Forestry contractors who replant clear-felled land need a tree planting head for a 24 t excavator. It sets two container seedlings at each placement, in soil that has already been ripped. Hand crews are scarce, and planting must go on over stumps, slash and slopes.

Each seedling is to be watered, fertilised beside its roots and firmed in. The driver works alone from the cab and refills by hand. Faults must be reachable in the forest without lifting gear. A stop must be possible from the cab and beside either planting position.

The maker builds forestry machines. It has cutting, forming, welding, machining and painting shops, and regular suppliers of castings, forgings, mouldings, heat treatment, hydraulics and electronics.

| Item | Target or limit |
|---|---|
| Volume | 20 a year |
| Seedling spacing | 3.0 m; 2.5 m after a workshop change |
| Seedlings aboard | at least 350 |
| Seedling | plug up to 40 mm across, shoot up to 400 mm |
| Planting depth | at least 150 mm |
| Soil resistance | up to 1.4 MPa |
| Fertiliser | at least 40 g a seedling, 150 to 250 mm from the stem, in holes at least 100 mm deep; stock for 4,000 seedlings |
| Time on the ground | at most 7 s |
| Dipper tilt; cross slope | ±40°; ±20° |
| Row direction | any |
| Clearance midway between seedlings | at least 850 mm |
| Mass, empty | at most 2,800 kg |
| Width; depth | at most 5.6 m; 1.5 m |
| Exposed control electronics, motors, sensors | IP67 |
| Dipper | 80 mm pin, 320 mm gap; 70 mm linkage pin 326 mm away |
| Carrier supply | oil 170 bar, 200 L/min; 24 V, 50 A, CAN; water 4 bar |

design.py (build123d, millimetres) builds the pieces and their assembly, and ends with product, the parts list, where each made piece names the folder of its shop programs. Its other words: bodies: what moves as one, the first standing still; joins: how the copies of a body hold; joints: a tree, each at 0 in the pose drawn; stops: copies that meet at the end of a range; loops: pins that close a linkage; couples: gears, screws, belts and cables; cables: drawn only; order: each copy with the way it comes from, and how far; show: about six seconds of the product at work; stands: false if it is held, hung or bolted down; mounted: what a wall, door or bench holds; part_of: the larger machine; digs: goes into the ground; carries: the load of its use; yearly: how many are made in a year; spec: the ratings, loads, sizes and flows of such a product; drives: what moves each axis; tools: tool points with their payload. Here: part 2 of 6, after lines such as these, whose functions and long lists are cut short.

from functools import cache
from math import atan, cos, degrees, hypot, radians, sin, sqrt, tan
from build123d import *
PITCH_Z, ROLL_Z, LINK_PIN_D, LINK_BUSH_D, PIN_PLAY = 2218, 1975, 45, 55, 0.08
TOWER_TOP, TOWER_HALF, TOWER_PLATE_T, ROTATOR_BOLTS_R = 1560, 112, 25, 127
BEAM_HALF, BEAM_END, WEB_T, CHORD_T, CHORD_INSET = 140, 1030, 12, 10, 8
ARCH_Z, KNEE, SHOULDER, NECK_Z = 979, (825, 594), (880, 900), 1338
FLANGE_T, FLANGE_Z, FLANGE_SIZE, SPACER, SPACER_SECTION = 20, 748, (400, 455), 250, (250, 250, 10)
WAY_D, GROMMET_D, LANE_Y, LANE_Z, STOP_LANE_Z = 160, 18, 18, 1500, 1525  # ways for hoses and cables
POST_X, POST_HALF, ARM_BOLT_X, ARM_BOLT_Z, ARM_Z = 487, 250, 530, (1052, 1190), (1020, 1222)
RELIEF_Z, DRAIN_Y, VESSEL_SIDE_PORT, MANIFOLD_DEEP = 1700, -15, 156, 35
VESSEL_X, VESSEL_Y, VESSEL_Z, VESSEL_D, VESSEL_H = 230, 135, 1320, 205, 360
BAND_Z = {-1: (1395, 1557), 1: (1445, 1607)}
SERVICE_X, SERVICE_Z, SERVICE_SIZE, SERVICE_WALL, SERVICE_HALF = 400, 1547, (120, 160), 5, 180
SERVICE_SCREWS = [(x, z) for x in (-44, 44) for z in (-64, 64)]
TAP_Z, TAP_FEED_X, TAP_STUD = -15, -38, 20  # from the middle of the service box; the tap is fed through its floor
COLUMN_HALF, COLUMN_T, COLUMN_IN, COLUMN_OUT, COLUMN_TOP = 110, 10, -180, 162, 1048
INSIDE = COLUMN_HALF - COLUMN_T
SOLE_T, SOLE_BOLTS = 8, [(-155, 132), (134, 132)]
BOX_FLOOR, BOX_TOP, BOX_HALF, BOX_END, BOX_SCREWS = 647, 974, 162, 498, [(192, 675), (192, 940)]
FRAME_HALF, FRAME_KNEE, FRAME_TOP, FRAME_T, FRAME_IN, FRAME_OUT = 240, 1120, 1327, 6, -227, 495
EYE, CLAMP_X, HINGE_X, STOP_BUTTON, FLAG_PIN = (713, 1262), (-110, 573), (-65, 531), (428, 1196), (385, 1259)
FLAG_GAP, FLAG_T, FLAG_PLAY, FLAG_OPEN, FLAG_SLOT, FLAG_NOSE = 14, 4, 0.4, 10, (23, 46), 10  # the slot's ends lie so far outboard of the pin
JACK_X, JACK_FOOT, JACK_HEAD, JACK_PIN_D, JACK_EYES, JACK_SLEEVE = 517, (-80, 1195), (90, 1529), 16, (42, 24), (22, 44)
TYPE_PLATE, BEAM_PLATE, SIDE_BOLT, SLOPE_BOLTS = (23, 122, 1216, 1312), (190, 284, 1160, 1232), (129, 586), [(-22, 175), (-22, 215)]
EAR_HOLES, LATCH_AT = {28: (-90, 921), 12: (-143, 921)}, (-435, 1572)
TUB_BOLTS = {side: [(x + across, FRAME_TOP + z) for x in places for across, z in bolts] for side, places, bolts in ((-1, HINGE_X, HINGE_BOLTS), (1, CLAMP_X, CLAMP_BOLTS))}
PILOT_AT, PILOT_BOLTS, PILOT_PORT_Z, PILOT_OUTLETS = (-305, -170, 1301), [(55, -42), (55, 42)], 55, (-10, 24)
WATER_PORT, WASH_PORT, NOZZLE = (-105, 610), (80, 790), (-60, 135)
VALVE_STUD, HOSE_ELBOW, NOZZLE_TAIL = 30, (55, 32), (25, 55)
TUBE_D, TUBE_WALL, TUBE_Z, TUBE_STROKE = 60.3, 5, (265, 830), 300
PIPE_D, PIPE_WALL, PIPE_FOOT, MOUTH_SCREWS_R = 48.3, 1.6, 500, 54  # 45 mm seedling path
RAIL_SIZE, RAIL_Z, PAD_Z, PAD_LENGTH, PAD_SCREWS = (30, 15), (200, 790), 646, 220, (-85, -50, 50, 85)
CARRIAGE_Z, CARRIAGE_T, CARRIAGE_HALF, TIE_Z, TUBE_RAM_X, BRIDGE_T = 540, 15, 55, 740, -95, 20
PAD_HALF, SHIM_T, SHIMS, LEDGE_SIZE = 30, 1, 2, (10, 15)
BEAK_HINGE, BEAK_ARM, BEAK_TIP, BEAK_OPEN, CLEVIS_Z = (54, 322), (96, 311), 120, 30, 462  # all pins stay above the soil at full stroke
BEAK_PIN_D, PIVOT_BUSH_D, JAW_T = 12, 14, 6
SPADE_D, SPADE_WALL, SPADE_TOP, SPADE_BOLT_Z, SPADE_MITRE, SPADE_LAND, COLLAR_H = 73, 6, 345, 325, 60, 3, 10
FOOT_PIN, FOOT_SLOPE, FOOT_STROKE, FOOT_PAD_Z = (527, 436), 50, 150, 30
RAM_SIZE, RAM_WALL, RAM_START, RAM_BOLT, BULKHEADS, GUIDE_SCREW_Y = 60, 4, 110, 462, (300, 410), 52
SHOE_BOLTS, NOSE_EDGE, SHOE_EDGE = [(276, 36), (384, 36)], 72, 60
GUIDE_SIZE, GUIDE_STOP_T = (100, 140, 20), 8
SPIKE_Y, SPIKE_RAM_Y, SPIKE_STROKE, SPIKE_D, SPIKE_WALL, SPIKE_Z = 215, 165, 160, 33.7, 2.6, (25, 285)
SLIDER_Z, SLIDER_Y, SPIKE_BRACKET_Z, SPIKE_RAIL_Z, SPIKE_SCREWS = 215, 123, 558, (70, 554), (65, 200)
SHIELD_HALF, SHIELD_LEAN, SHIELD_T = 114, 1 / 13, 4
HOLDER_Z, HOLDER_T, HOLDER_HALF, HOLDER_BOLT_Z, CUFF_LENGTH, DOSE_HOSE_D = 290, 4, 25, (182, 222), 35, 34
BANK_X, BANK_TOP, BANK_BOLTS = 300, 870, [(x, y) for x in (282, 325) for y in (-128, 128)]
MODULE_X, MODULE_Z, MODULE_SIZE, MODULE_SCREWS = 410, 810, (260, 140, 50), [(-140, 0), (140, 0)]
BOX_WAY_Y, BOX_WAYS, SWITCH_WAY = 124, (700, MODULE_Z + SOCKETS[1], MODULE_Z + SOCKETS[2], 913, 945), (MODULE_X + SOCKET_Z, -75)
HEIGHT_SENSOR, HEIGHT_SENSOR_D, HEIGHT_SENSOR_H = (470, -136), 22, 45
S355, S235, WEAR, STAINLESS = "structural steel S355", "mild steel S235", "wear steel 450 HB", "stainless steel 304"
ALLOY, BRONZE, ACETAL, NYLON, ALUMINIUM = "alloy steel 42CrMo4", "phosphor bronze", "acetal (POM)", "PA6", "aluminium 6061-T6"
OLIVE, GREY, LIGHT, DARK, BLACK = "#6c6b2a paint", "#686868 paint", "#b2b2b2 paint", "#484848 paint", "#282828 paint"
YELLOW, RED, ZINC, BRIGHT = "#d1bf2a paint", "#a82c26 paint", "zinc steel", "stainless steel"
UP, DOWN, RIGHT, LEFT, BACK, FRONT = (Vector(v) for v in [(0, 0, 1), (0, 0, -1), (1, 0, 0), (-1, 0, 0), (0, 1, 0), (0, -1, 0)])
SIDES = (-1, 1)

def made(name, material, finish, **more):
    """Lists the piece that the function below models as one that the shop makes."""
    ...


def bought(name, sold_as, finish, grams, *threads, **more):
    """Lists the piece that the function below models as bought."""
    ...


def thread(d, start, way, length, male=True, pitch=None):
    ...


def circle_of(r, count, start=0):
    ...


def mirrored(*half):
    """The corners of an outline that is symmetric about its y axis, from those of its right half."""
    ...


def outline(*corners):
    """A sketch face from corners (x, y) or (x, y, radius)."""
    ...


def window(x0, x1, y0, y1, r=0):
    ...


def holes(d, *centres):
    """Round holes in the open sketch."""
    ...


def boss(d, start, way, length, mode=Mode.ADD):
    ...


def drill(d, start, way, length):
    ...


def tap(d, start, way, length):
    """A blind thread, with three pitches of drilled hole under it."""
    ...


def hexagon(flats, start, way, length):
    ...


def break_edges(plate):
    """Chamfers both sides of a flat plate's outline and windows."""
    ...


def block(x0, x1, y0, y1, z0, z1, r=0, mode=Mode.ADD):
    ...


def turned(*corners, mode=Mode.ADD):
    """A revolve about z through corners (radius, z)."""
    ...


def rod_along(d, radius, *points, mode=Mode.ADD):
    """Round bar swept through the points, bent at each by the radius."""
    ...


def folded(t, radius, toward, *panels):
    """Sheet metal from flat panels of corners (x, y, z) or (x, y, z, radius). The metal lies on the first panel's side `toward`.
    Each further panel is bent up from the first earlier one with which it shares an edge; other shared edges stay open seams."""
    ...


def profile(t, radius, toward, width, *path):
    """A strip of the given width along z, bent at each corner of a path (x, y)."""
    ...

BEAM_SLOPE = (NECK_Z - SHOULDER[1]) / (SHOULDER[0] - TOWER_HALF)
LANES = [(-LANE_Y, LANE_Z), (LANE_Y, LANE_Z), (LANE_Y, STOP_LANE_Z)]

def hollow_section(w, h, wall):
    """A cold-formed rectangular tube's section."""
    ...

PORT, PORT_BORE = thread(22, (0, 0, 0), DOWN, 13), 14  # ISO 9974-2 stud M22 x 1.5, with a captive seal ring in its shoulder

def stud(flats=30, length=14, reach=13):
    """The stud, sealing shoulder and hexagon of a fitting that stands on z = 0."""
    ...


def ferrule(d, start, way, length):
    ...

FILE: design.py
@bought("Relief valve", "water relief valve M22 x 1.5, 8 bar", BRIGHT, 900, PORT, material="stainless steel")
def make_relief_valve():
    with BuildPart() as part:
        stud(46, 18)
        turned((0, 18), (30, 18), (30, 48, 8), (16, 56), (16, 72), (0, 72))
    return part.part


@bought("Drain valve", "ball valve 1/2 inch with lever and strainer", BRIGHT, 1300, PORT, material="stainless steel")
def make_drain_valve():
    with BuildPart() as part:
        stud()
        block(-22, 22, -20, 20, 14, 52, 6)
        boss(16, (0, 0, 52), UP, 78)
        boss(22, (0, 0, 36), RIGHT, 60)
        boss(44, (62, 0, 28), UP, 60)
        hexagon(24, (62, 0, 88), UP, 16)
    return part.part


@bought("Inlet hose", "crimped water hose 1 1/4 inch, M22 x 1.5 ends", "black rubber", 600, PORT, thread(22, (0, 0, 105), DOWN, 16, male=False))
def make_inlet_hose():
    with BuildPart() as part:
        stud()
        boss(44, (0, 0, 14), UP, 91)
        drill(22, (0, 0, 105), DOWN, 16)
        drill(PORT_BORE, (0, 0, -13), UP, 118)
    return part.part


@bought("Water inlet", "camlock swivel elbow 1 1/4 inch", BRIGHT, 1100, PORT, material="stainless steel")
def make_water_inlet():
    with BuildPart() as part:
        stud(60, 26)
        rod_along(52, 34, (0, 0, 26), (0, 0, 64), (0, -34, 90))
        mouth = Vector(0, -34, 26).normalized()
        boss(70, (0, -34, 90), mouth, 18)
        drill(36, Vector(0, -34, 90) + mouth * 18, -mouth, 14)
        rod_along(PORT_BORE, 34, (0, 0, -13), (0, 0, 64), Vector(0, -34, 90) + mouth * 18, mode=Mode.SUBTRACT)
    return part.part


@made("Vessel plate", S355, "#4c4b22 paint")
def make_vessel_plate():
    x = SERVICE_X - SERVICE_SIZE[0] / 2
    with BuildPart() as part:
        with BuildSketch():
            add(outline((TOWER_HALF - CHORD_INSET, 1360), (300, 1290, 15), (x, 1290), (x, 1640), (165, 1640, 10), (165, 1545), (TOWER_HALF - CHORD_INSET, 1545)))
            holes(13, *((VESSEL_X, z) for heights in BAND_Z.values() for z in heights))
        extrude(amount=10)
    return part.part


@made("Accumulator console", S355, OLIVE)
def make_accumulator_console():
    ends = (VESSEL_X - 35, VESSEL_X + 35)
    with BuildPart() as part:
        with BuildSketch():
            add(outline(*((x, SHOULDER[1] + (SHOULDER[0] - x) * BEAM_SLOPE) for x in ends), *((x, VESSEL_Z, 5) for x in ends[::-1])))
        extrude(amount=WEB_T)
    return part.part


def vessel():
    r = VESSEL_D / 2
    turned((0, 0), (45, 0, 80), (r, 28, 30), (r, VESSEL_H - 32, 36), (45, VESSEL_H, 80), (0, VESSEL_H))


VESSEL_INLET, ELBOW_OUT, ELBOW_RISE = (0, -VESSEL_D / 2, VESSEL_SIDE_PORT), 32.5, 60


@bought("Vessel elbow", "stainless swivel elbow M22 x 1.5, 1/2 inch hose", BRIGHT, 200, PORT, material="stainless steel")
def make_vessel_elbow():
    way = (0, 0, ELBOW_OUT), (ELBOW_RISE, 0, ELBOW_OUT)
    with BuildPart() as part:
        stud(27, 10)
        rod_along(22, 16, (0, 0, 10), *way)
        rod_along(PORT_BORE, 16, (0, 0, -13), *way, mode=Mode.SUBTRACT)
    return part.part


@bought("Water vessel", "diaphragm pressure vessel 8 L, 10 bar, with side and bottom ports", BLACK, 6500, thread(22, VESSEL_INLET, BACK, 16, male=False))
def make_water_vessel():
    with BuildPart() as part:
        vessel()
        hexagon(36, (0, 0, 0), DOWN, 22)
        tap(22, VESSEL_INLET, BACK, 16)
    return part.part


@bought("Accumulator", "diaphragm accumulator 8 L, 210 bar", BLACK, 22000, thread(22, (0, 0, VESSEL_H), DOWN, 16, male=False))
def make_accumulator():
    with BuildPart() as part:
        vessel()
        tap(22, (0, 0, VESSEL_H), DOWN, 16)
    return part.part


@bought("Safety block", "accumulator safety block M22 x 1.5 with relief valve and 24 V 8 W dump valve, open without current", YELLOW, 450, PORT)
def make_safety_block():
    with BuildPart() as part:
        stud(27, 10)
        boss(22, (0, 0, 10), UP, 90)
        block(-16, 16, -14, 14, 40, 66, 4)
        boss(16, (-50, 0, 54), RIGHT, 100)
        boss(24, (20, 0, 54), RIGHT, 30)
        boss(18, (0, 0, 92), RIGHT, 55)
    return part.part


BAND_FOOT = VESSEL_Y - 5


@bought("Vessel band", "stainless band clamp 205 with M12 stud foot", BRIGHT, 800, thread(12, (0, BAND_FOOT + 4, 0), BACK, 24), material="stainless steel")
def make_vessel_band():
    with BuildPart() as part:
        boss(VESSEL_D + 5, (0, 0, -22), UP, 44)
        block(-30, 30, 90, BAND_FOOT, -22, 22)
        boss(12, (0, BAND_FOOT, 0), BACK, 28)
        drill(VESSEL_D - 0.06, (0, 0, -22), UP, 44)  # drawn tight
    return part.part


JUNCTION_SCREWS, RELAY_Y, RELAY_H, RELAY_SCREWS = (-45, 45), 135, 70, (-15, 15)
RELAY_TOP = SERVICE_Z - SERVICE_SIZE[1] / 2 + SERVICE_WALL + RELAY_H


@made("Service box", S235, "#8e8e78 paint")
def make_service_box():
    w, h = SERVICE_SIZE
    with BuildPart() as part:
        extrude(hollow_section(w, h, SERVICE_WALL), SERVICE_HALF, both=True)
        drill(22.5, (w / 2, TAP_Z, 0), LEFT, 5)
        for side in SIDES:
            drill(GROMMET_D, (TAP_FEED_X, side * h / 2, 0), FRONT * side, 5)
        for y, z in LANES:
            drill(GROMMET_D, (-w / 2, z - SERVICE_Z, -y), RIGHT, 5)
        for x in RELAY_SCREWS:
            drill(6.6, (x, -h / 2, -RELAY_Y), BACK, 5)
        for z in JUNCTION_SCREWS:
            drill(6.6, (0, h / 2, z), FRONT, 5)
    return part.part


@made("Service frame", S235, OLIVE)
def make_service_frame():
    with BuildPart() as part:
        with BuildSketch():
            RectangleRounded(*SERVICE_SIZE, 6)
            add(outline(*mirrored((28, -68), (48, -48), (48, 48), (28, 68))), mode=Mode.SUBTRACT)
            holes(8, *SERVICE_SCREWS)
        extrude(amount=8)
    return part.part


@made("Service cover", S235, OLIVE)
def make_service_cover():
    with BuildPart() as part:
        with BuildSketch():
            RectangleRounded(*SERVICE_SIZE, 6)
            holes(9, *SERVICE_SCREWS)
        extrude(amount=3)
    return part.part


@bought("Junction", "sealed 24 V and CAN junction block, 25 A and 3 A fuses", "black plastic", 350, *(thread(6, (0, y, 0), DOWN, 12, male=False) for y in JUNCTION_SCREWS), material="PA6")
def make_junction():
    with BuildPart() as part:
        block(-28, 32, -90, 90, -40, 0, 5)
        for y in JUNCTION_SCREWS:
            tap(6, (0, y, 0), DOWN, 12)
    return part.part


@bought("Safety relay", "sealed two-channel safety relay 24 V with monitored reset and two 40 A contactors in series", "#d1bf2a plastic", 600,
        *(thread(6, (x, 0, 0), UP, 12, male=False) for x in RELAY_SCREWS), material="PA6")
def make_safety_relay():
    with BuildPart() as part:
        block(-30, 30, -30, 30, 0, RELAY_H, 4)
        for x in RELAY_SCREWS:
            tap(6, (x, 0, 0), UP, 12)
    return part.part


@bought("Cover latch", "weld-on wing latch", ZINC, 70)
def make_cover_latch():
    with BuildPart() as part:
        boss(22, (0, 0, 0), UP, 8)
        extrude(Pos(0, 0, 8) * outline((-38, -9, 4), (-14, -9), (-6, -16, 5), (36, -4, 3), (36, 4, 3), (-6, 16, 5), (-14, 9), (-38, 9, 4)), 5)
    return part.part


def name_plate(x0, x1, z0, z1):
    extrude(window(x0, x1, z0, z1, 4), 1)


@made("Beam plate", "aluminium 5052-H32", OLIVE)
def make_beam_plate():
    with BuildPart() as part:
        name_plate(*BEAM_PLATE)
    return part.part


@made("Type plate", "aluminium 5052-H32", BLACK)
def make_type_plate():
    with BuildPart() as part:
        name_plate(*TYPE_PLATE)
    return part.part


@bought("Hand valve", "bulkhead ball valve 1/2 inch with lever and spout", BRIGHT, 1200, thread(22, (0, 0, 0), DOWN, TAP_STUD), material="stainless steel")
def make_hand_valve():
    with BuildPart() as part:
        boss(22, (0, 0, 0), DOWN, TAP_STUD)
        hexagon(32, (0, 0, 0), UP, 16)
        boss(40, (0, 0, 16), UP, 38)
        boss(14, (-34, 0, 35), RIGHT, 150)
        block(-38, -33, -9, 9, 25, 110)
        boss(18, (-36, 0, 110), UP, 42)
        boss(14, (54, 0, 0.5), UP, 70)
        hexagon(22, (40, 0, 35), RIGHT, 28)
    return part.part


@bought("Bulkhead nut", "bulkhead nut DIN 80705, M22 x 1.5", BRIGHT, 25, thread(22, (0, 0, 0), UP, 7, male=False), material="stainless steel")
def make_bulkhead_nut():
    with BuildPart() as part:
        hexagon(30, (0, 0, 0), UP, 7)
        drill(22, (0, 0, 0), UP, 7)
    return part.part


# ---------------------------------------------------------------- column, frame and sole
FOOT = Plane((FOOT_PIN[0], 0, FOOT_PIN[1]), x_dir=(sin(radians(FOOT_SLOPE)), 0, -cos(radians(FOOT_SLOPE))), z_dir=(-cos(radians(FOOT_SLOPE)), 0, -sin(radians(FOOT_SLOPE))))
FRAME_FLOOR = COLUMN_TOP + FRAME_T
SPIKE_RAIL_MID = sum(SPIKE_RAIL_Z) / 2
FLOAT_D = 24  # the tube cylinder's stud finds its place before the nut is tightened
FRAME_SLOPE = Vector(0, FRAME_HALF - COLUMN_HALF, FRAME_KNEE - COLUMN_TOP).normalized()


def on_foot(along, across):
    """(x, z) of a point along the foot's axis and across it, toward the nose's lower edge."""
    p = FOOT.from_local_coords((across, 0, along))
    return p.X, p.Z


def on_frame_slope(x, y):
    return Vector(x, COLUMN_HALF, COLUMN_TOP) + FRAME_SLOPE * ((y - COLUMN_HALF) / FRAME_SLOPE.Y)


def side_plate_blank():
    toe = (FOOT_PIN[1] - SOLE_T - SHOE_EDGE * cos(radians(FOOT_SLOPE))) / sin(radians(FOOT_SLOPE))
    floor = BOX_FLOOR - 10
    with BuildPart() as part:
        with BuildSketch():
            add(outline((-135, SOLE_T), on_foot(toe, SHOE_EDGE), on_foot(245, SHOE_EDGE), on_foot(245, NOSE_EDGE), (*on_foot(-80, NOSE_EDGE), 20), (485, 580, 30), (485, floor),
                        (COLUMN_OUT, floor), (COLUMN_OUT, COLUMN_TOP), (COLUMN_IN, COLUMN_TOP), (COLUMN_IN, 365), (-205, 170), (-205, 85)))
            add(window(172, 323, 300, 593, 45), mode=Mode.SUBTRACT)
            add(outline((500, 530, 20), (455, 556, 25), (418, 535, 20), (421, 465, 20), (520, 384, 14), (586, 452, 14)), mode=Mode.SUBTRACT)
            holes(17, *SOLE_BOLTS)
            holes(10, SIDE_BOLT, *(on_foot(*bolt) for bolt in SHOE_BOLTS))
            holes(12, on_foot(65, 56), on_foot(169, 56), on_foot(307, -42), (158, 225), (25, 720))
            holes(22, WATER_PORT, WASH_PORT)
            holes(8, *((s * SPIKE_SCREWS[0], SPIKE_RAIL_MID + k * SPIKE_SCREWS[1]) for s in SIDES for k in SIDES))
            holes(28, (-112, 455), EAR_HOLES[28], (-110, 1012), (-10, 1012), (88, 1012))
        extrude(amount=COLUMN_T)
    return part.part


@made("Side plate", S355, GREY)
def make_side_plate():
    with BuildPart() as part:
        add(side_plate_blank())
        break_edges(part)
    return part.part


@made("Column ear", S355, "#7c7c7c paint")
def make_column_ear():
    x, z = EAR_HOLES[28]
    with BuildPart() as part:
        with BuildSketch():
            add(outline((COLUMN_IN, z - 36), (x + 32, z - 36, 30), (x + 32, z + 36, 30), (COLUMN_IN, z + 36)))
            for d, centre in EAR_HOLES.items():
                holes(d, centre)
        extrude(amount=8)
    return part.part


@made("Inboard wall", S355, GREY)
def make_inboard_wall():
    with BuildPart() as part:
        with BuildSketch():
            add(window(-INSIDE, INSIDE, 90, BOX_TOP))
            holes(22, NOZZLE, (-NOZZLE[0], NOZZLE[1]))
            holes(WAY_D, (0, FLANGE_Z))
        extrude(amount=10)
    return part.part


@made("Mid wall", S355, GREY)
def make_mid_wall():
    with BuildPart() as part:
        with BuildSketch():
            add(window(-INSIDE, INSIDE, 270, BOX_FLOOR - 10))
        extrude(amount=8)
    return part.part


@bought("Sole nut", "weld nut DIN 929 M16", GREY, 35, thread(16, (0, 0, 0), UP, 13, male=False))
def make_sole_nut():
    with BuildPart() as part:
        hexagon(24, (0, 0, 0), UP, 13)
        drill(16, (0, 0, 0), UP, 13)
    return part.part


@made("Cylinder bridge", S355, GREY)
def make_cylinder_bridge():
    """Carries the tube cylinder's thrust to both side plates."""
    with BuildPart() as part:
        with BuildSketch():
            Rectangle(80, 2 * INSIDE)
            holes(FLOAT_D, (0, 0))
        extrude(amount=BRIDGE_T)
    return part.part


@made("Tube rail", S355, GREY)
def make_tube_rail():
    with BuildPart() as part:  # bright flat bar
        with BuildSketch():
            Rectangle(*RAIL_SIZE)
        extrude(amount=RAIL_Z[1] - RAIL_Z[0])
    return part.part


@made("Box floor", S355, DARK)
def make_box_floor():
    with BuildPart() as part:
        with BuildSketch():
            add(outline((COLUMN_OUT, -BOX_HALF), (BOX_END - 1, -BOX_HALF, 6), (BOX_END - 1, BOX_HALF, 6), (COLUMN_OUT, BOX_HALF)))
            add(window(180, 250, -50, 50, 10), mode=Mode.SUBTRACT)
            holes(10, *BANK_BOLTS)
            holes(GROMMET_D, SWITCH_WAY)
            holes(HEIGHT_SENSOR_D, HEIGHT_SENSOR)
        extrude(amount=10)
    return part.part


@made("Box wall", S235, GREY)
def make_box_wall():
    x = COLUMN_OUT
    with BuildPart() as part:
        folded(6, 7.5, RIGHT, [(x, *c) for c in mirrored((BOX_HALF, BOX_FLOOR), (BOX_HALF, BOX_TOP))],
               *([(x, y, BOX_FLOOR), (x + 50, y, BOX_FLOOR), (x + 50, y, BOX_TOP), (x, y, BOX_TOP)] for y in (-BOX_HALF, BOX_HALF)))
        extrude(Plane.YZ.offset(x) * window(-92, 92, 668, 950, 12), 6, mode=Mode.SUBTRACT)
        for side in SIDES:
            for z in BOX_WAYS:
                drill(GROMMET_D, (x, side * BOX_WAY_Y, z), RIGHT, 6)
        for screw_x, z in BOX_SCREWS:
            drill(11, (screw_x, -BOX_HALF, z), BACK, 2 * BOX_HALF)
    return part.part


@made("Box hood", S235, GREY)
def make_box_hood():
    x, low, high = BOX_END - 4, (BOX_HALF - 3, BOX_TOP), (COLUMN_HALF - 4, COLUMN_TOP - 1.75)
    with BuildPart() as part:
        folded(3, 3, RIGHT, [(x, *c) for c in mirrored(low, high)],
               *([(x, s * low[0], low[1]), (x, s * high[0], high[1]), (COLUMN_OUT, s * high[0], high[1]), (COLUMN_OUT, s * low[0], low[1])] for s in SIDES))
    return part.part


COVER_Z, COVER_HEIGHT = BOX_FLOOR - 5, BOX_TOP - BOX_FLOOR + 4


@made("Box cover", S235, OLIVE)
def make_box_cover():
    """Half of the cover; the other half is the same piece turned over."""
    with BuildPart() as part:
        profile(3, 3, FRONT, COVER_HEIGHT, (166, -BOX_HALF), (BOX_END, -BOX_HALF), (BOX_END, 0))
        for x, z in BOX_SCREWS:
            drill(11, (x, -BOX_HALF - 3, z - COVER_Z), BACK, 3)
    return part.part


HANDLE = (12, 24, 120, 45)  # bar, bend radius, half span, height


@made("Cover handle", S235, OLIVE)
def make_cover_handle():
    d, radius, half, height = HANDLE
    with BuildPart() as part:
        rod_along(d, radius, (-half, 0, 0), (-half, 0, height), (half, 0, height), (half, 0, 0))
    return part.part


@made("Module plate", S235, GREY)
def make_module_plate():
    with BuildPart() as part:
        with BuildSketch():
            add(outline((BOX_FLOOR - MODULE_Z, -60), (155, -40, 10), (155, 40, 10), (BOX_FLOOR - MODULE_Z, 60)))
            holes(6, *MODULE_SCREWS)
        extrude(amount=6)
    return part.part


@made("Frame", S235, GREY)
def make_frame():
    x, z = EYE
    with BuildPart() as part:
        folded(FRAME_T, 7.5, UP, [(FRAME_IN, -COLUMN_HALF, COLUMN_TOP), (FRAME_OUT + 5, -COLUMN_HALF, COLUMN_TOP), (FRAME_OUT + 5, COLUMN_HALF, COLUMN_TOP), (FRAME_IN, COLUMN_HALF, COLUMN_TOP)],
               *([(FRAME_IN, s * COLUMN_HALF, COLUMN_TOP), (FRAME_OUT + 5, s * COLUMN_HALF, COLUMN_TOP), (545, s * FRAME_HALF, FRAME_KNEE), (FRAME_IN, s * FRAME_HALF, FRAME_KNEE)] for s in SIDES),
               *([(FRAME_IN, y, FRAME_KNEE), (545, y, FRAME_KNEE), (670, y, z - 50, 30), (x + 50, y, z - 50, 49), (x + 50, y, z + 50, 49), (690, y, z + 50), (675, y, FRAME_TOP), (FRAME_IN, y, FRAME_TOP)]
                 for y in (-FRAME_HALF, FRAME_HALF)))
        drill(57, (x, -FRAME_HALF, z), BACK, 2 * FRAME_HALF)
        drill(22.5, (STOP_BUTTON[0], FRAME_HALF, STOP_BUTTON[1]), FRONT, FRAME_T)
        for spot_x, spot_z in (FLAG_PIN, (-184, 1247)):
            drill(BEAK_PIN_D + 0.2, (spot_x, FRAME_HALF, spot_z), FRONT, FRAME_T)
        for spot in SLOPE_BOLTS:
            drill(6, on_frame_slope(*spot), RIGHT.cross(FRAME_SLOPE), FRAME_T)
        for side, spots in TUB_BOLTS.items():
            for bolt_x, bolt_z in spots:
                drill(11, (bolt_x, side * FRAME_HALF, bolt_z), FRONT * side, FRAME_T)
        drill(PIPE_D + 5, (0, 0, COLUMN_TOP), UP, FRAME_T)  # floor openings
        drill(FLOAT_D, (TUBE_RAM_X, 0, COLUMN_TOP), UP, FRAME_T)
        block(215, 475, -75, 75, COLUMN_TOP, FRAME_FLOOR, 15, Mode.SUBTRACT)
        for screw in circle_of(MOUTH_SCREWS_R, 4, 45):
            drill(6, (*screw, COLUMN_TOP), UP, FRAME_T)
    return part.part


@made("Frame end", S235, GREY)
def make_frame_end():
    with BuildPart() as part:
        with BuildSketch():
            add(outline(*mirrored((COLUMN_HALF - 1.6, FRAME_FLOOR, 9), (FRAME_HALF - FRAME_T - 0.2, FRAME_KNEE + 3.7, 9), (FRAME_HALF - FRAME_T - 0.2, FRAME_TOP))))
            holes(JACK_PIN_D + 0.5, JACK_FOOT)
        extrude(amount=FRAME_T)
    return part.part


@made("Frame apron", S235, GREY)
def make_frame_apron():
    half, foot, knee = FRAME_HALF - FRAME_T - 0.2, Vector(FRAME_OUT + 3, 1128), Vector(650, 1225)
    along, jack = (knee - foot).normalized(), half - JACK_FOOT[0]
    with BuildPart() as part:
        profile(4, 4, BACK, 2 * half, tuple(foot)[:2], tuple(knee)[:2], (knee.X, FRAME_TOP))
        slope = Plane(foot + along * ((JACK_FOOT[1] - foot.Y) / along.Y) + UP * jack, along, along.cross(UP))
        extrude(slope * window(-44, 32, -22, 22, 10), 5, both=True, mode=Mode.SUBTRACT)  # for the jack's lower bolt
        extrude(Plane.YZ.offset(knee.X) * window(1245, 1285, jack - 58, jack + 42, 18), 5, both=True, mode=Mode.SUBTRACT)  # for its crank
    return part.part


@made("Jack bracket", S355, GREY)
def make_jack_bracket():
    reach = JACK_SLEEVE[1]
    with BuildPart() as part:
        folded(8, 15, RIGHT, [(reach, y, z) for y, z in mirrored((48, -23), (48, 23))], *([(reach, y, -23), (0, y, -23), (0, y, 23), (reach, y, 23)] for y in (-48, 48)))
        drill(JACK_PIN_D + 0.5, (reach, 0, 0), RIGHT, 8)
    return part.part


@made("Jack sleeve", STAINLESS, BRIGHT)
def make_jack_sleeve():
    """The bolt clamps it between frame and bracket, and the jack's lower eye swings on it."""
    with BuildPart() as part:
        ring(JACK_PIN_D + 0.5, JACK_SLEEVE[0] - 0.1, JACK_SLEEVE[1], 0.5)
    return part.part


@made("Hose guard", S235, GREY)
def make_hose_guard():
    y, z, end = FRAME_HALF, FRAME_TOP, -420
    with BuildPart() as part:
        folded(4, 4, FRONT, [(FRAME_IN, y, z), (end, y, z), (end, y, ARM_Z[1] + 2, 15), (FRAME_IN, y, ARM_Z[1] + 2)], [(FRAME_IN, y, z), (end, y, z), (end, y - 35, z), (FRAME_IN, y - 35, z)])
    return part.part


BEARER_Y, STAY_BOLT_X = POST_HALF + 10, -315


@made("Hopper stay", S355, DARK)
def make_hopper_stay():
    """Holds the outer ends of both hoppers' bearers; its wide holes take up the weldments' tolerances."""
    (z0, z1), x, end = ARM_Z, FRAME_IN, STAY_BOLT_X - 30
    with BuildPart() as part:
        folded(10, 20, LEFT, [(x, *c) for c in mirrored((175, FRAME_FLOOR), (210, z0), (BEARER_Y, z0), (BEARER_Y, z1))],
               *([(x, y, z0), (end, y, z0, 10), (end, y, z1, 10), (x, y, z1)] for y in (-BEARER_Y, BEARER_Y)))
        for z in ARM_BOLT_Z:
            drill(19, (STAY_BOLT_X, -BEARER_Y, z), BACK, 2 * BEARER_Y)
    return part.part


@made("Valve shelf", S235, LIGHT)
def make_valve_shelf():
    root = FRAME_IN - PILOT_AT[0]
    with BuildPart() as part:
        with BuildSketch():
            add(outline((-60, -60, 8), (root, -60), (root, 60), (-60, 60, 8)))
            holes(8, *PILOT_BOLTS)
        extrude(amount=8)
    return part.part


@bought("Pilot valve", "pilot oil reducing valve with two outlets, on a subplate, with hose fittings", ZINC, 4200)
def make_pilot_valve():
    with BuildPart() as part:
        block(-55, 68, -55, 55, 0, 16, 4)
        block(-47, 43, -35, 35, 16, 80, 3)
        block(-32, 15, -42, 35, 16, 95, 3)
        hexagon(42, (-47, 0, PILOT_PORT_Z), LEFT, 48)
        for x in PILOT_OUTLETS:
            hexagon(22, (x, 35, PILOT_PORT_Z), BACK, 20)
        for bolt in PILOT_BOLTS:
            drill(9, (*bolt, 0), UP, 16)
    return part.part


@made("Head plate", S355, GREY)
def make_head_plate():
    with BuildPart() as part:
        with BuildSketch():
            add(window(-50, 62, -INSIDE, INSIDE))
        extrude(amount=12)
    return part.part


@made("Foot lug", S355, GREY)
def make_foot_lug():
    with BuildPart() as part:
        with BuildSketch():
            add(outline(*mirrored((32, -40), (32, 28, 8))))
            holes(16.5, (0, 0))
        extrude(amount=10)
    return part.part


@made("Bulkhead", S355, GREY)
def make_bulkhead():
    with BuildPart() as part:
        with BuildSketch():
            add(window(-60, 59, -INSIDE, INSIDE))
            RectangleRounded(RAM_SIZE + 8, RAM_SIZE + 8, 8, mode=Mode.SUBTRACT)
            holes(8, (0, -GUIDE_SCREW_Y), (0, GUIDE_SCREW_Y))
        extrude(amount=10)
    return part.part


GUIDE_AT = (BULKHEADS[0] - GUIDE_SIZE[2], BULKHEADS[1] + 10)


@made("Guide stop", S355, GREY)
def make_guide_stop():
    """Two on each bulkhead take the ram's side load off the guide's bolts."""
    with BuildPart() as part:  # flat bar
        block(-GUIDE_STOP_T / 2, GUIDE_STOP_T / 2, -GUIDE_SIZE[1] / 2, GUIDE_SIZE[1] / 2, 0, GUIDE_SIZE[2])
    return part.part


@made("Nose plate", S235, GREY)
def make_nose_plate():
    with BuildPart() as part:
        with BuildSketch():
            add(window(-INSIDE, INSIDE, -30, 240))
        extrude(amount=6)
    return part.part


@made("Spike bracket", S355, DARK)
def make_spike_bracket():
    with BuildPart() as part:
        with BuildSketch():
            add(outline(*mirrored((77, COLUMN_HALF), (77, 150), (40, 200, 10), (12.3, 200), (12.3, SPIKE_RAM_Y - 12.3, 12))))
        extrude(amount=12)
    return part.part


@made("Wear shoe", WEAR, GREY)
def make_wear_shoe():
    floor = SHOE_EDGE + 12.5
    with BuildPart() as part:
        folded(5, 12.5, RIGHT, [(floor, -COLUMN_HALF, 250), (floor, COLUMN_HALF, 250), (floor, COLUMN_HALF, 485), (floor, -COLUMN_HALF, 485)],
               *([(floor, y, 250), (10, y, 250, 10), (10, y, 485, 10), (floor, y, 485)] for y in (-COLUMN_HALF, COLUMN_HALF)))
        for along, across in SHOE_BOLTS:
            drill(11, (across, -COLUMN_HALF - 5, along), BACK, 2 * COLUMN_HALF + 10)
    return part.part


@made("Sole", WEAR, "#8b8b8b paint")
def make_sole():
    z, half, rise, heel, toe = SOLE_T, 197, 84, -153, 125
    with BuildPart() as part:
        folded(SOLE_T, 24, DOWN, [(heel, -half, z), (toe, -half, z), (190, -130, z, 15), (190, -75, z), (-45, -75, z, 25), (-45, 75, z, 25), (190, 75, z), (190, 130, z, 15), (toe, half, z), (heel, half, z)],
               *([(heel, s * half, z), (toe, s * half, z), (236, s * (half + rise), z + rise, 8), (heel - rise, s * (half + rise), z + rise)] for s in SIDES),
               [(heel, -half, z), (heel, half, z), (heel - rise, half + rise, z + rise), (heel - rise, -half - rise, z + rise)])
        for side in SIDES:  # the spike's way, right through the bend
            slot = outline((side * 172, -5), (side * 172, 60), (side * 232, 67), (side * 290, 9), (side * 290, -5))
            extrude(Plane.YZ * slot, 45, both=True, mode=Mode.SUBTRACT)
            flank = Plane((0, side * (half + 40), z + 40), RIGHT, (0, side, -1))
            extrude(flank * window(-82, 82, -5, 5, 4), 2 * SOLE_T, both=True, mode=Mode.SUBTRACT)
    return part.part


@made("Sole cheek", S355, GREY)
def make_sole_cheek():
    with BuildPart() as part:
        with BuildSketch():
            add(outline((-135, SOLE_T), (165, SOLE_T), (165, 165, 15), (105, 165, 15), (85, 60, 10), (-100, 60, 10), (-130, 165, 15), (-192, 165, 15), (-192, 75)))
            holes(17, *SOLE_BOLTS)
        extrude(amount=8)
    return part.part


WING_OUT = Vector(1, 0, SHIELD_LEAN).normalized()


def on_wing(z, out=0):
    """A point beside the spike, so far outside the inner face of the shield's right wing."""
    return Vector(SHIELD_HALF - z * SHIELD_LEAN, SPIKE_Y, z) + WING_OUT * out


@made("Spike shield", S235, "#8b8b8b paint")
def make_spike_shield():
    def wing(side, y, z, *r):
        return (side * on_wing(z).X, y, z, *r)
    foot = COLUMN_HALF + 8
    with BuildPart() as part:
        folded(SHIELD_T, SHIELD_T, BACK, [wing(-1, 268, 86), wing(1, 268, 86), wing(1, 256, 200), wing(-1, 256, 200)],
               *([wing(s, 268, 86), wing(s, 250, 68), wing(s, 185, SOLE_T), wing(s, foot, SOLE_T), wing(s, foot, 340), wing(s, 150, 340, 15), wing(s, 240, 215), wing(s, 256, 200)] for s in SIDES))
        for z in HOLDER_BOLT_Z:
            drill(9, on_wing(z), WING_OUT, SHIELD_T)
    return part.part


@made("Lock flag", S235, RED)
def make_lock_flag():
    """The tub's safety catch: its nose reaches through a slot in the pan, and its handle's weight keeps it in."""
    near, far = FLAG_SLOT
    back = [Vector(far, along).rotate(Axis.Z, FLAG_OPEN) for along in (40, 88)]
    with BuildPart() as part:
        with BuildSketch():
            add(outline((-39, -124, 6), (1, -124, 6), (1, -15, 6), (back[0].X, -15, 4), *((p.X, p.Y) for p in back),
                        (near - FLAG_NOSE, back[1].Y - 5), (near - FLAG_NOSE, 84), (near, 84), (near, 15, 4), (-39, 15, 12)))
            holes(BEAK_PIN_D + 0.2, (0, 0))
        extrude(amount=FLAG_T)
    return part.part


@made("Flag spacer", STAINLESS, BRIGHT)
def make_flag_spacer():
    with BuildPart() as part:
        ring(BEAK_PIN_D + 0.5, 20, FLAG_GAP - FLAG_PLAY, 0.5)
    return part.part


STOP_SWITCH = "emergency stop button 22 mm with guard plate, two positive-opening NC contacts 24 V 3 A"


@bought("Stop button", STOP_SWITCH, "#5a5e62 plastic", 180, thread(22, (0, 0, 0), DOWN, 18), material="PA6")
def make_stop_button():
    with BuildPart() as part:
        block(-32, 32, -45, 45, 0, 12, 5)
        block(-26, 26, -39, 39, 4, 12, 3, Mode.SUBTRACT)
        turned((0, -45), (9, -45), (9, -18), (11, -18), (11, 14), (20, 14), (20, 24, 5), (0, 24))
    return part.part


WATER_VALVE = "water solenoid valve 24 V 10 W, 1 inch, with bulkhead outlet"

VALVE_THREAD = thread(22, (0, 0, 0), DOWN, VALVE_STUD)  # a bulkhead stud: the side plate takes its first 10 mm, the hose elbow its end


@bought("Water valve", WATER_VALVE, "#7c7c7c paint", 1600, VALVE_THREAD, material="brass")
def make_water_valve():
    with BuildPart() as part:
        stud(reach=VALVE_STUD)
        block(-22, 22, -22, 90, 14, 56, 8)
        ferrule(40, (0, 90, 35), BACK, 95)
        boss(34, (0, 40, 56), UP, 34)
        drill(PORT_BORE, (0, 0, -VALVE_STUD), UP, VALVE_STUD + 35)
    return part.part


@bought("Wash valve", "flushing valve 3/4 inch with quick coupling and bulkhead outlet", BRIGHT, 900, VALVE_THREAD, material="stainless steel")
def make_wash_valve():
    with BuildPart() as part:
        stud(reach=VALVE_STUD)
        rod_along(24, 14, (0, 0, 14), (0, 0, 30), (0, 50, 30))
        ferrule(30, (0, 50, 30), BACK, 95)
        rod_along(20, 16, (0, 145, 30), (0, 195, 30), (45, 195, 30))
        drill(PORT_BORE, (0, 0, -VALVE_STUD), UP, VALVE_STUD + 14)
    return part.part


ELBOW_NUT = 14
ELBOW_AT = COLUMN_HALF - VALVE_STUD + ELBOW_NUT


@bought("Hose elbow", "stainless 90 degree hose fitting with swivel nut M22 x 1.5 and cone seal", BRIGHT, 150, thread(22, (0, 0, 0), UP, ELBOW_NUT + 1, male=False), material="stainless steel")
def make_hose_elbow():
    reach, rise = HOSE_ELBOW
    with BuildPart() as part:
        hexagon(27, (0, 0, 0), UP, 19)
        rod_along(16, 12, (0, 0, 19), (0, 0, rise), (reach, 0, rise))
        ferrule(22, (reach - 30, 0, rise), RIGHT, 30)
        drill(22, (0, 0, 0), UP, ELBOW_NUT + 1)
        rod_along(10, 12, (0, 0, 0), (0, 0, rise), (reach, 0, rise), mode=Mode.SUBTRACT)
    return part.part


@bought("Port plug", "blanking plug M22 x 1.5 with cover plate", GREY, 150, PORT)
def make_port_plug():
    with BuildPart() as part:
        boss(22, (0, 0, 0), DOWN, 13)
        extrude(outline((-28, -25, 24), (28, -25, 24), (28, 12, 20), (0, 58, 8), (-28, 12, 20)), 5)
    return part.part


def nozzle(spout):
    """The blind stud only holds it; water comes in by the hose tail on top."""
    (at, tail), way = NOZZLE_TAIL, Vector(spout).normalized()
    stud(27, 12)
    boss(26, (0, 0, 12), UP, 30)
    boss(16, (0, 0, at), way, 30)
    boss(16, (0, 0, at), BACK, tail)
    ferrule(22, (0, tail - 30, at), BACK, 30)
    drill(10, (0, -3, at), BACK, tail + 3)
    drill(6, (0, 0, at), way, 30)


@bought("Nozzle", "full cone water nozzle with hose tail, on a blind swivel stud M22 x 1.5", "brass", 180, PORT, material="brass")
def make_nozzle():
    with BuildPart() as part:  # aimed through the sole at the seedling
        nozzle((60, -135, 145))
    return part.part


@bought("Wash nozzle", "flat jet water nozzle with hose tail, on a blind swivel stud M22 x 1.5", "brass", 180, PORT, material="brass")
def make_wash_nozzle():
    with BuildPart() as part:  # aimed at the beak
        nozzle((-60, 20, 145))
    return part.part


# ---------------------------------------------------------------- cylinders
def barrel(outer, bore, rod, length, stroke):
    """A cylinder's barrel from its gland on z = 0 up to its cap, with room for a 20 mm piston at the cap end and its stroke."""
    cap = length - 25
    turned((rod / 2 + 0.05, 0), (outer / 2, 0), (outer / 2, length), (0, length), (0, cap), (bore / 2, cap), (bore / 2, cap - 20 - stroke), (rod / 2 + 0.05, cap - 20 - stroke))


def piston(bore, rod, top, end):
    """A 20 mm piston under `top`, and its rod down to `end`."""
    turned((0, end), (rod / 2, end), (rod / 2, top - 20), (bore / 2 - 0.05, top - 20), (bore / 2 - 0.05, top), (0, top))


def nose(rod, length=12):
    """The M24 x 1.5 mounting nose under a gland."""
    turned((rod / 2 + 0.05, -length), (12, -length), (12, 0), (rod / 2 + 0.05, 0))


NOSE = thread(24, (0, 0, 0), DOWN, 12)
TUBE_CYLINDER = "hydraulic cylinder 32/20 x 300 with position sensor and load-holding valve"
TUBE_BARREL, TUBE_STUD, TUBE_PORT_Z = 420, 54, 850
TUBE_GLAND = COLUMN_TOP - BRIDGE_T - TUBE_BARREL


@bought("Tube barrel", TUBE_CYLINDER, YELLOW, 4200, thread(20, (0, 0, TUBE_BARREL), UP, TUBE_STUD))
def make_tube_barrel():
    with BuildPart() as part:
        block(-16, 16, -50, 50, TUBE_PORT_Z - TUBE_GLAND - 16, TUBE_PORT_Z - TUBE_GLAND + 16, 3)
        drill(34, (0, 0, 0), UP, TUBE_BARREL)
        barrel(42, 32, 20, TUBE_BARREL, TUBE_STROKE)
        boss(20, (0, 0, TUBE_BARREL), UP, TUBE_STUD)
    return part.part


TUBE_ROD_END = CARRIAGE_Z + CARRIAGE_T - TUBE_GLAND


@bought("Tube rod", TUBE_CYLINDER, "chrome", 1300, thread(16, (0, 0, TUBE_ROD_END - 4), DOWN, 31))
def make_tube_rod():
    with BuildPart() as part:
        piston(32, 20, TUBE_BARREL - 25, TUBE_ROD_END)
        boss(16, (0, 0, TUBE_ROD_END), DOWN, 35)
    return part.part


BEAK_CYLINDER = "hydraulic cylinder 25/14 x 25 with end switch"
BEAK_STROKE = 25


@bought("Beak barrel", BEAK_CYLINDER, YELLOW, 900, NOSE)
def make_beak_barrel():
    with BuildPart() as part:
        barrel(35, 25, 14, 110, BEAK_STROKE + 1)
        nose(14)
        for y in (-8, 8):
            boss(14, (0, y, 105), UP, 30)
        block(-6, 6, 15, 28, 40, 75, 2)
    return part.part


CLEVIS_HEAD = 48
BEAK_ROD_END = CLEVIS_Z + CLEVIS_HEAD - CARRIAGE_Z - CARRIAGE_T


@bought("Beak rod", BEAK_CYLINDER, "chrome", 150, thread(12, (0, 0, BEAK_ROD_END), DOWN, 18))
def make_beak_rod():
    with BuildPart() as part:
        piston(25, 14, 85 - BEAK_STROKE, BEAK_ROD_END)
        boss(12, (0, 0, BEAK_ROD_END), DOWN, 18)
    return part.part


@bought("Rod clevis", "rod clevis DIN 71752 G 12 x 24", ZINC, 130, thread(12, (0, 0, CLEVIS_HEAD), DOWN, 24, male=False))
def make_rod_clevis():
    with BuildPart() as part:
        block(-12, 12, -12, 12, -14, CLEVIS_HEAD, 2)
        block(-15, 15, -6, 6, -15, 24, mode=Mode.SUBTRACT)
        drill(BEAK_PIN_D, (0, -12, 0), BACK, 24)
        drill(12, (0, 0, CLEVIS_HEAD), DOWN, 24)
    return part.part


FOOT_CYLINDER = "hydraulic cylinder 32/16 x 150 with eyes and home switch"
FOOT_GLAND = 290


@bought("Foot barrel", FOOT_CYLINDER, YELLOW, 2700)
def make_foot_barrel():
    with BuildPart() as part:
        barrel(42, 32, 16, FOOT_GLAND - 30, FOOT_STROKE)
        extrude(Plane.XZ * window(-20, 20, FOOT_GLAND - 50, FOOT_GLAND + 20, 19), 12.5, both=True)
        drill(16.1, (0, -15, FOOT_GLAND), BACK, 30)
        block(-29, -17, -22, 22, FOOT_GLAND - 95, FOOT_GLAND - 50, 3)
    return part.part


@bought("Foot rod", FOOT_CYLINDER, "chrome", 900)
def make_foot_rod():
    eye = FOOT_GLAND - RAM_BOLT
    with BuildPart() as part:
        piston(32, 16, FOOT_GLAND - 55, eye)
        boss(26, (0, -25.8, eye), BACK, 51.6)
        drill(12.1, (0, -26, eye), BACK, 52)
    return part.part


SPIKE_CYLINDER = "hydraulic cylinder 32/16 x 160 with home switch in its cap"
SPIKE_BARREL, PUSH_ROD_TOP = 357, 410
SPIKE_GLAND = SPIKE_BRACKET_Z + 12
SPIKE_PORTS = (32, SPIKE_BARREL - 14)


@bought("Spike barrel", SPIKE_CYLINDER, YELLOW, 3300, thread(24, (0, 0, -10), DOWN, 16))
def make_spike_barrel():
    with BuildPart() as part:
        barrel(45, 32, 16, SPIKE_BARREL, SPIKE_STROKE)
        nose(16, 26)
        turned((22, SPIKE_BARREL - 45), (23.5, SPIKE_BARREL - 45), (23.5, SPIKE_BARREL), (22, SPIKE_BARREL))
        for z in SPIKE_PORTS:
            boss(20, (20, 0, z), RIGHT, 26)
    return part.part


@bought("Nose nut", "thin nut ISO 8675 M24 x 1.5", ZINC, 55, thread(24, (0, 0, 0), UP, 12, male=False))
def make_nose_nut():
    with BuildPart() as part:
        hexagon(36, (0, 0, 0), UP, 12)
        drill(24, (0, 0, 0), UP, 12)
    return part.part


@bought("Spike rod", SPIKE_CYLINDER, "chrome", 850, thread(12, (0, 0, PUSH_ROD_TOP - SPIKE_GLAND), DOWN, 20))
def make_spike_rod():
    with BuildPart() as part:
        piston(32, 16, SPIKE_BARREL - 25, PUSH_ROD_TOP - SPIKE_GLAND)
        boss(12, (0, 0, PUSH_ROD_TOP - SPIKE_GLAND), DOWN, 20)
    return part.part


# ---------------------------------------------------------------- tube, beak, foot and spikes
@made("Pipe mouth", STAINLESS, BRIGHT)
def make_pipe_mouth():
    bore = PIPE_D / 2 - PIPE_WALL
    with BuildPart() as part:
        turned((PIPE_D / 2 + 0.1, 0), (63, 0), (63, 7), (62, 8), (45, 8), (45, 62), (42, 62), (bore, 14), (bore, 8), (PIPE_D / 2 + 0.1, 8))
        for screw in circle_of(MOUTH_SCREWS_R, 4, 45):
            drill(9, (*screw, 0), UP, 8)  # wide, so that the pipe finds its place in the tube
    return part.part


@made("Drop pipe", STAINLESS, BRIGHT)
def make_drop_pipe():
    with BuildPart() as part:
        with BuildSketch():
            Circle(PIPE_D / 2)
            holes(PIPE_D - 2 * PIPE_WALL, (0, 0))
        extrude(amount=FRAME_FLOOR + 8 - PIPE_FOOT)
    return part.part


@made("Planting tube", S355, ZINC)
def make_planting_tube():
    with BuildPart() as part:
        with BuildSketch():
            Circle(TUBE_D / 2)
            holes(TUBE_D - 2 * TUBE_WALL, (0, 0))
        extrude(amount=TUBE_Z[1] - TUBE_Z[0])
        drill(8, (0, -TUBE_D / 2, SPADE_BOLT_Z - TUBE_Z[0]), BACK, TUBE_D)
    return part.part


@made("Carriage plate", S355, ZINC)
def make_carriage_plate():
    with BuildPart() as part:
        with BuildSketch():
            add(outline((-45, -CARRIAGE_HALF), (45, -CARRIAGE_HALF), (120, -25, 10), (120, 25, 10), (45, CARRIAGE_HALF), (-45, CARRIAGE_HALF), (-120, 25, 10), (-120, -25, 10)))
            holes(TUBE_D + 0.2, (0, 0))
            holes(16.5, (TUBE_RAM_X, 0))
            holes(24, (BEAK_ARM[0], 0))
        extrude(amount=CARRIAGE_T)
    return part.part


@made("Carriage tie", S355, ZINC)
def make_carriage_tie():
    with BuildPart() as part:
        with BuildSketch():
            Rectangle(90, 2 * CARRIAGE_HALF)
            holes(TUBE_D + 0.2, (0, 0))
        extrude(amount=CARRIAGE_T)
    return part.part


@made("Carriage cheek", S355, ZINC)
def make_carriage_cheek():
    with BuildPart() as part:
        with BuildSketch():
            RectangleRounded(90, PAD_LENGTH + 16, 6)
            holes(8, *((0, z) for z in PAD_SCREWS))
        extrude(amount=10)
    return part.part


PAD_BACK = CARRIAGE_HALF + 10 + SHIMS * SHIM_T
PAD_FLOOR, PAD_GROOVE, PAD_SEAT = INSIDE - RAIL_SIZE[1] - PAD_BACK - 0.6, RAIL_SIZE[0] + 0.8, 6


@made("Pad ledge", S355, ZINC)
def make_pad_ledge():
    """Two on each cheek take the cylinder's moment off the pad's screws."""
    with BuildPart() as part:  # flat bar
        block(-LEDGE_SIZE[0] / 2, LEDGE_SIZE[0] / 2, -PAD_LENGTH / 2, PAD_LENGTH / 2, 0, LEDGE_SIZE[1])
    return part.part


@made("Pad shim", STAINLESS, BRIGHT)
def make_pad_shim():
    """None to four lie behind each pad, as the welded column and the pad's wear ask."""
    with BuildPart() as part:
        with BuildSketch():
            RectangleRounded(2 * PAD_HALF - 2, PAD_LENGTH, 3)
            holes(9, *((0, y) for y in PAD_SCREWS))
        extrude(amount=SHIM_T)
    return part.part


@made("Slide pad", NYLON, "white plastic")
def make_slide_pad():
    with BuildPart() as part:
        block(-PAD_HALF, PAD_HALF, -PAD_LENGTH / 2, PAD_LENGTH / 2, 0, 26)
        block(-PAD_GROOVE / 2, PAD_GROOVE / 2, -PAD_LENGTH / 2, PAD_LENGTH / 2, PAD_FLOOR, 30, mode=Mode.SUBTRACT)
        for y in PAD_SCREWS:
            drill(9, (0, y, 0), UP, 30)
            drill(25, (0, y, PAD_SEAT), UP, 20)
    return part.part


# The spade's mouth: x runs up the mitre from the tip, z points out of it.
MOUTH = Plane((SPADE_LAND - SPADE_D / 2, 0, BEAK_TIP), x_dir=(cos(radians(SPADE_MITRE)), 0, sin(radians(SPADE_MITRE))), z_dir=(sin(radians(SPADE_MITRE)), 0, -cos(radians(SPADE_MITRE))))
MOUTH_LENGTH = (SPADE_D - SPADE_LAND) / cos(radians(SPADE_MITRE))


def on_mouth(along, out):
    p = MOUTH.from_local_coords((along, 0, out))
    return p.X, p.Z


@made("Beak spade", ALLOY, "blackened steel")
def make_beak_spade():
    """The hardened fixed half of the beak, renewed by two bolts. Its bore is straight and wider than the tube's, so no plug wedges in it."""
    with BuildPart() as part:
        with BuildSketch(Plane.XY.offset(BEAK_TIP)):
            Circle(SPADE_D / 2)
            holes(SPADE_D - 2 * SPADE_WALL, (0, 0))
        extrude(amount=SPADE_TOP - BEAK_TIP)
        split(bisect_by=MOUTH, keep=Keep.BOTTOM)
        drill(9, (0, -SPADE_D / 2, SPADE_BOLT_Z), BACK, SPADE_D)
    return part.part


@made("Spade collar", S355, ZINC)
def make_spade_collar():
    """Takes the spade's thrust."""
    with BuildPart() as part:
        with BuildSketch():
            Circle(SPADE_D / 2 + 3.5)
            holes(TUBE_D + 0.2, (0, 0))
        extrude(amount=COLLAR_H)
    return part.part


@made("Beak jaw", WEAR, GREY)
def make_beak_jaw():
    """A lid on the spade's mouth, sheltered behind its tip."""
    half = [(5, 14, 6), (40, SPADE_D / 2, 40), (100, SPADE_D / 2, 40), (MOUTH_LENGTH, 22, 8)]
    with BuildPart() as part:
        with BuildSketch():
            add(outline(*half, *((along, -across, r) for along, across, r in reversed(half))))
        extrude(amount=JAW_T)
    return part.part


@made("Beak lug", S355, ZINC)
def make_beak_lug():
    (x, z), wall, clear, top = BEAK_HINGE, TUBE_D / 2, SPADE_D / 2 + 3.6, SPADE_TOP + COLLAR_H
    with BuildPart() as part:
        with BuildSketch():
            add(outline((clear, z - 16, 10), (x + 16, z - 16, 14), (x + 16, top + 10, 30), (wall + 8, top + 75), (wall, top + 75), (wall, top + 6), (clear, top + 6)))
            holes(PIVOT_BUSH_D, BEAK_HINGE)
        extrude(amount=10)
    return part.part


@made("Beak lever", WEAR, GREY)
def make_beak_lever():
    """Welded to the jaw along 110 mm; its lower part is a blade that slits the soil."""
    (x, z), (arm_x, arm_z), clear = BEAK_HINGE, BEAK_ARM, SPADE_D / 2 + 2
    with BuildPart() as part:
        with BuildSketch():
            add(outline(on_mouth(MOUTH_LENGTH - 110, JAW_T), (62, 215, 60), (82, 280, 40), (arm_x + 14, arm_z - 12, 12), (arm_x + 14, arm_z + 13, 12),
                        (clear, z + 17, 13), (clear, on_mouth(MOUTH_LENGTH, 0)[1] + 12), on_mouth(MOUTH_LENGTH + 3, JAW_T)))
            holes(BEAK_PIN_D, BEAK_HINGE, BEAK_ARM)
        extrude(amount=6)
    return part.part


@made("Drawbar", S355, ZINC)
def make_drawbar():
    length = CLEVIS_Z - BEAK_ARM[1]
    with BuildPart() as part:
        with BuildSketch():
            add(window(-14, 14, -15, length + 15, 13))
            holes(PIVOT_BUSH_D, (0, 0), (0, length))
        extrude(amount=10)
    return part.part


@bought("Pivot bush", "steel-backed PTFE plain bearing ISO 3547 12 x 14 x 10", "bronze", 3)
def make_pivot_bush():
    with BuildPart() as part:
        ring(BEAK_PIN_D, PIVOT_BUSH_D + 0.06, 10)
    return part.part


BEAK_PIN_GRIP, CLIP_D, CLIP_GROOVE = 24.3, 9, 1.15


@made("Beak pin", ALLOY, ZINC)
def make_beak_pin():
    with BuildPart() as part:  # groove for a DIN 6799 clip
        r, end, groove = (BEAK_PIN_D - PIN_PLAY) / 2, -BEAK_PIN_GRIP - 5, -BEAK_PIN_GRIP - CLIP_GROOVE
        turned((0, end), (r - 0.6, end), (r, end + 0.6), (r, groove), (CLIP_D / 2, groove), (CLIP_D / 2, -BEAK_PIN_GRIP), (r, -BEAK_PIN_GRIP), (r, 0), (9, 0), (9, 3.5), (8.5, 4), (0, 4))
    return part.part
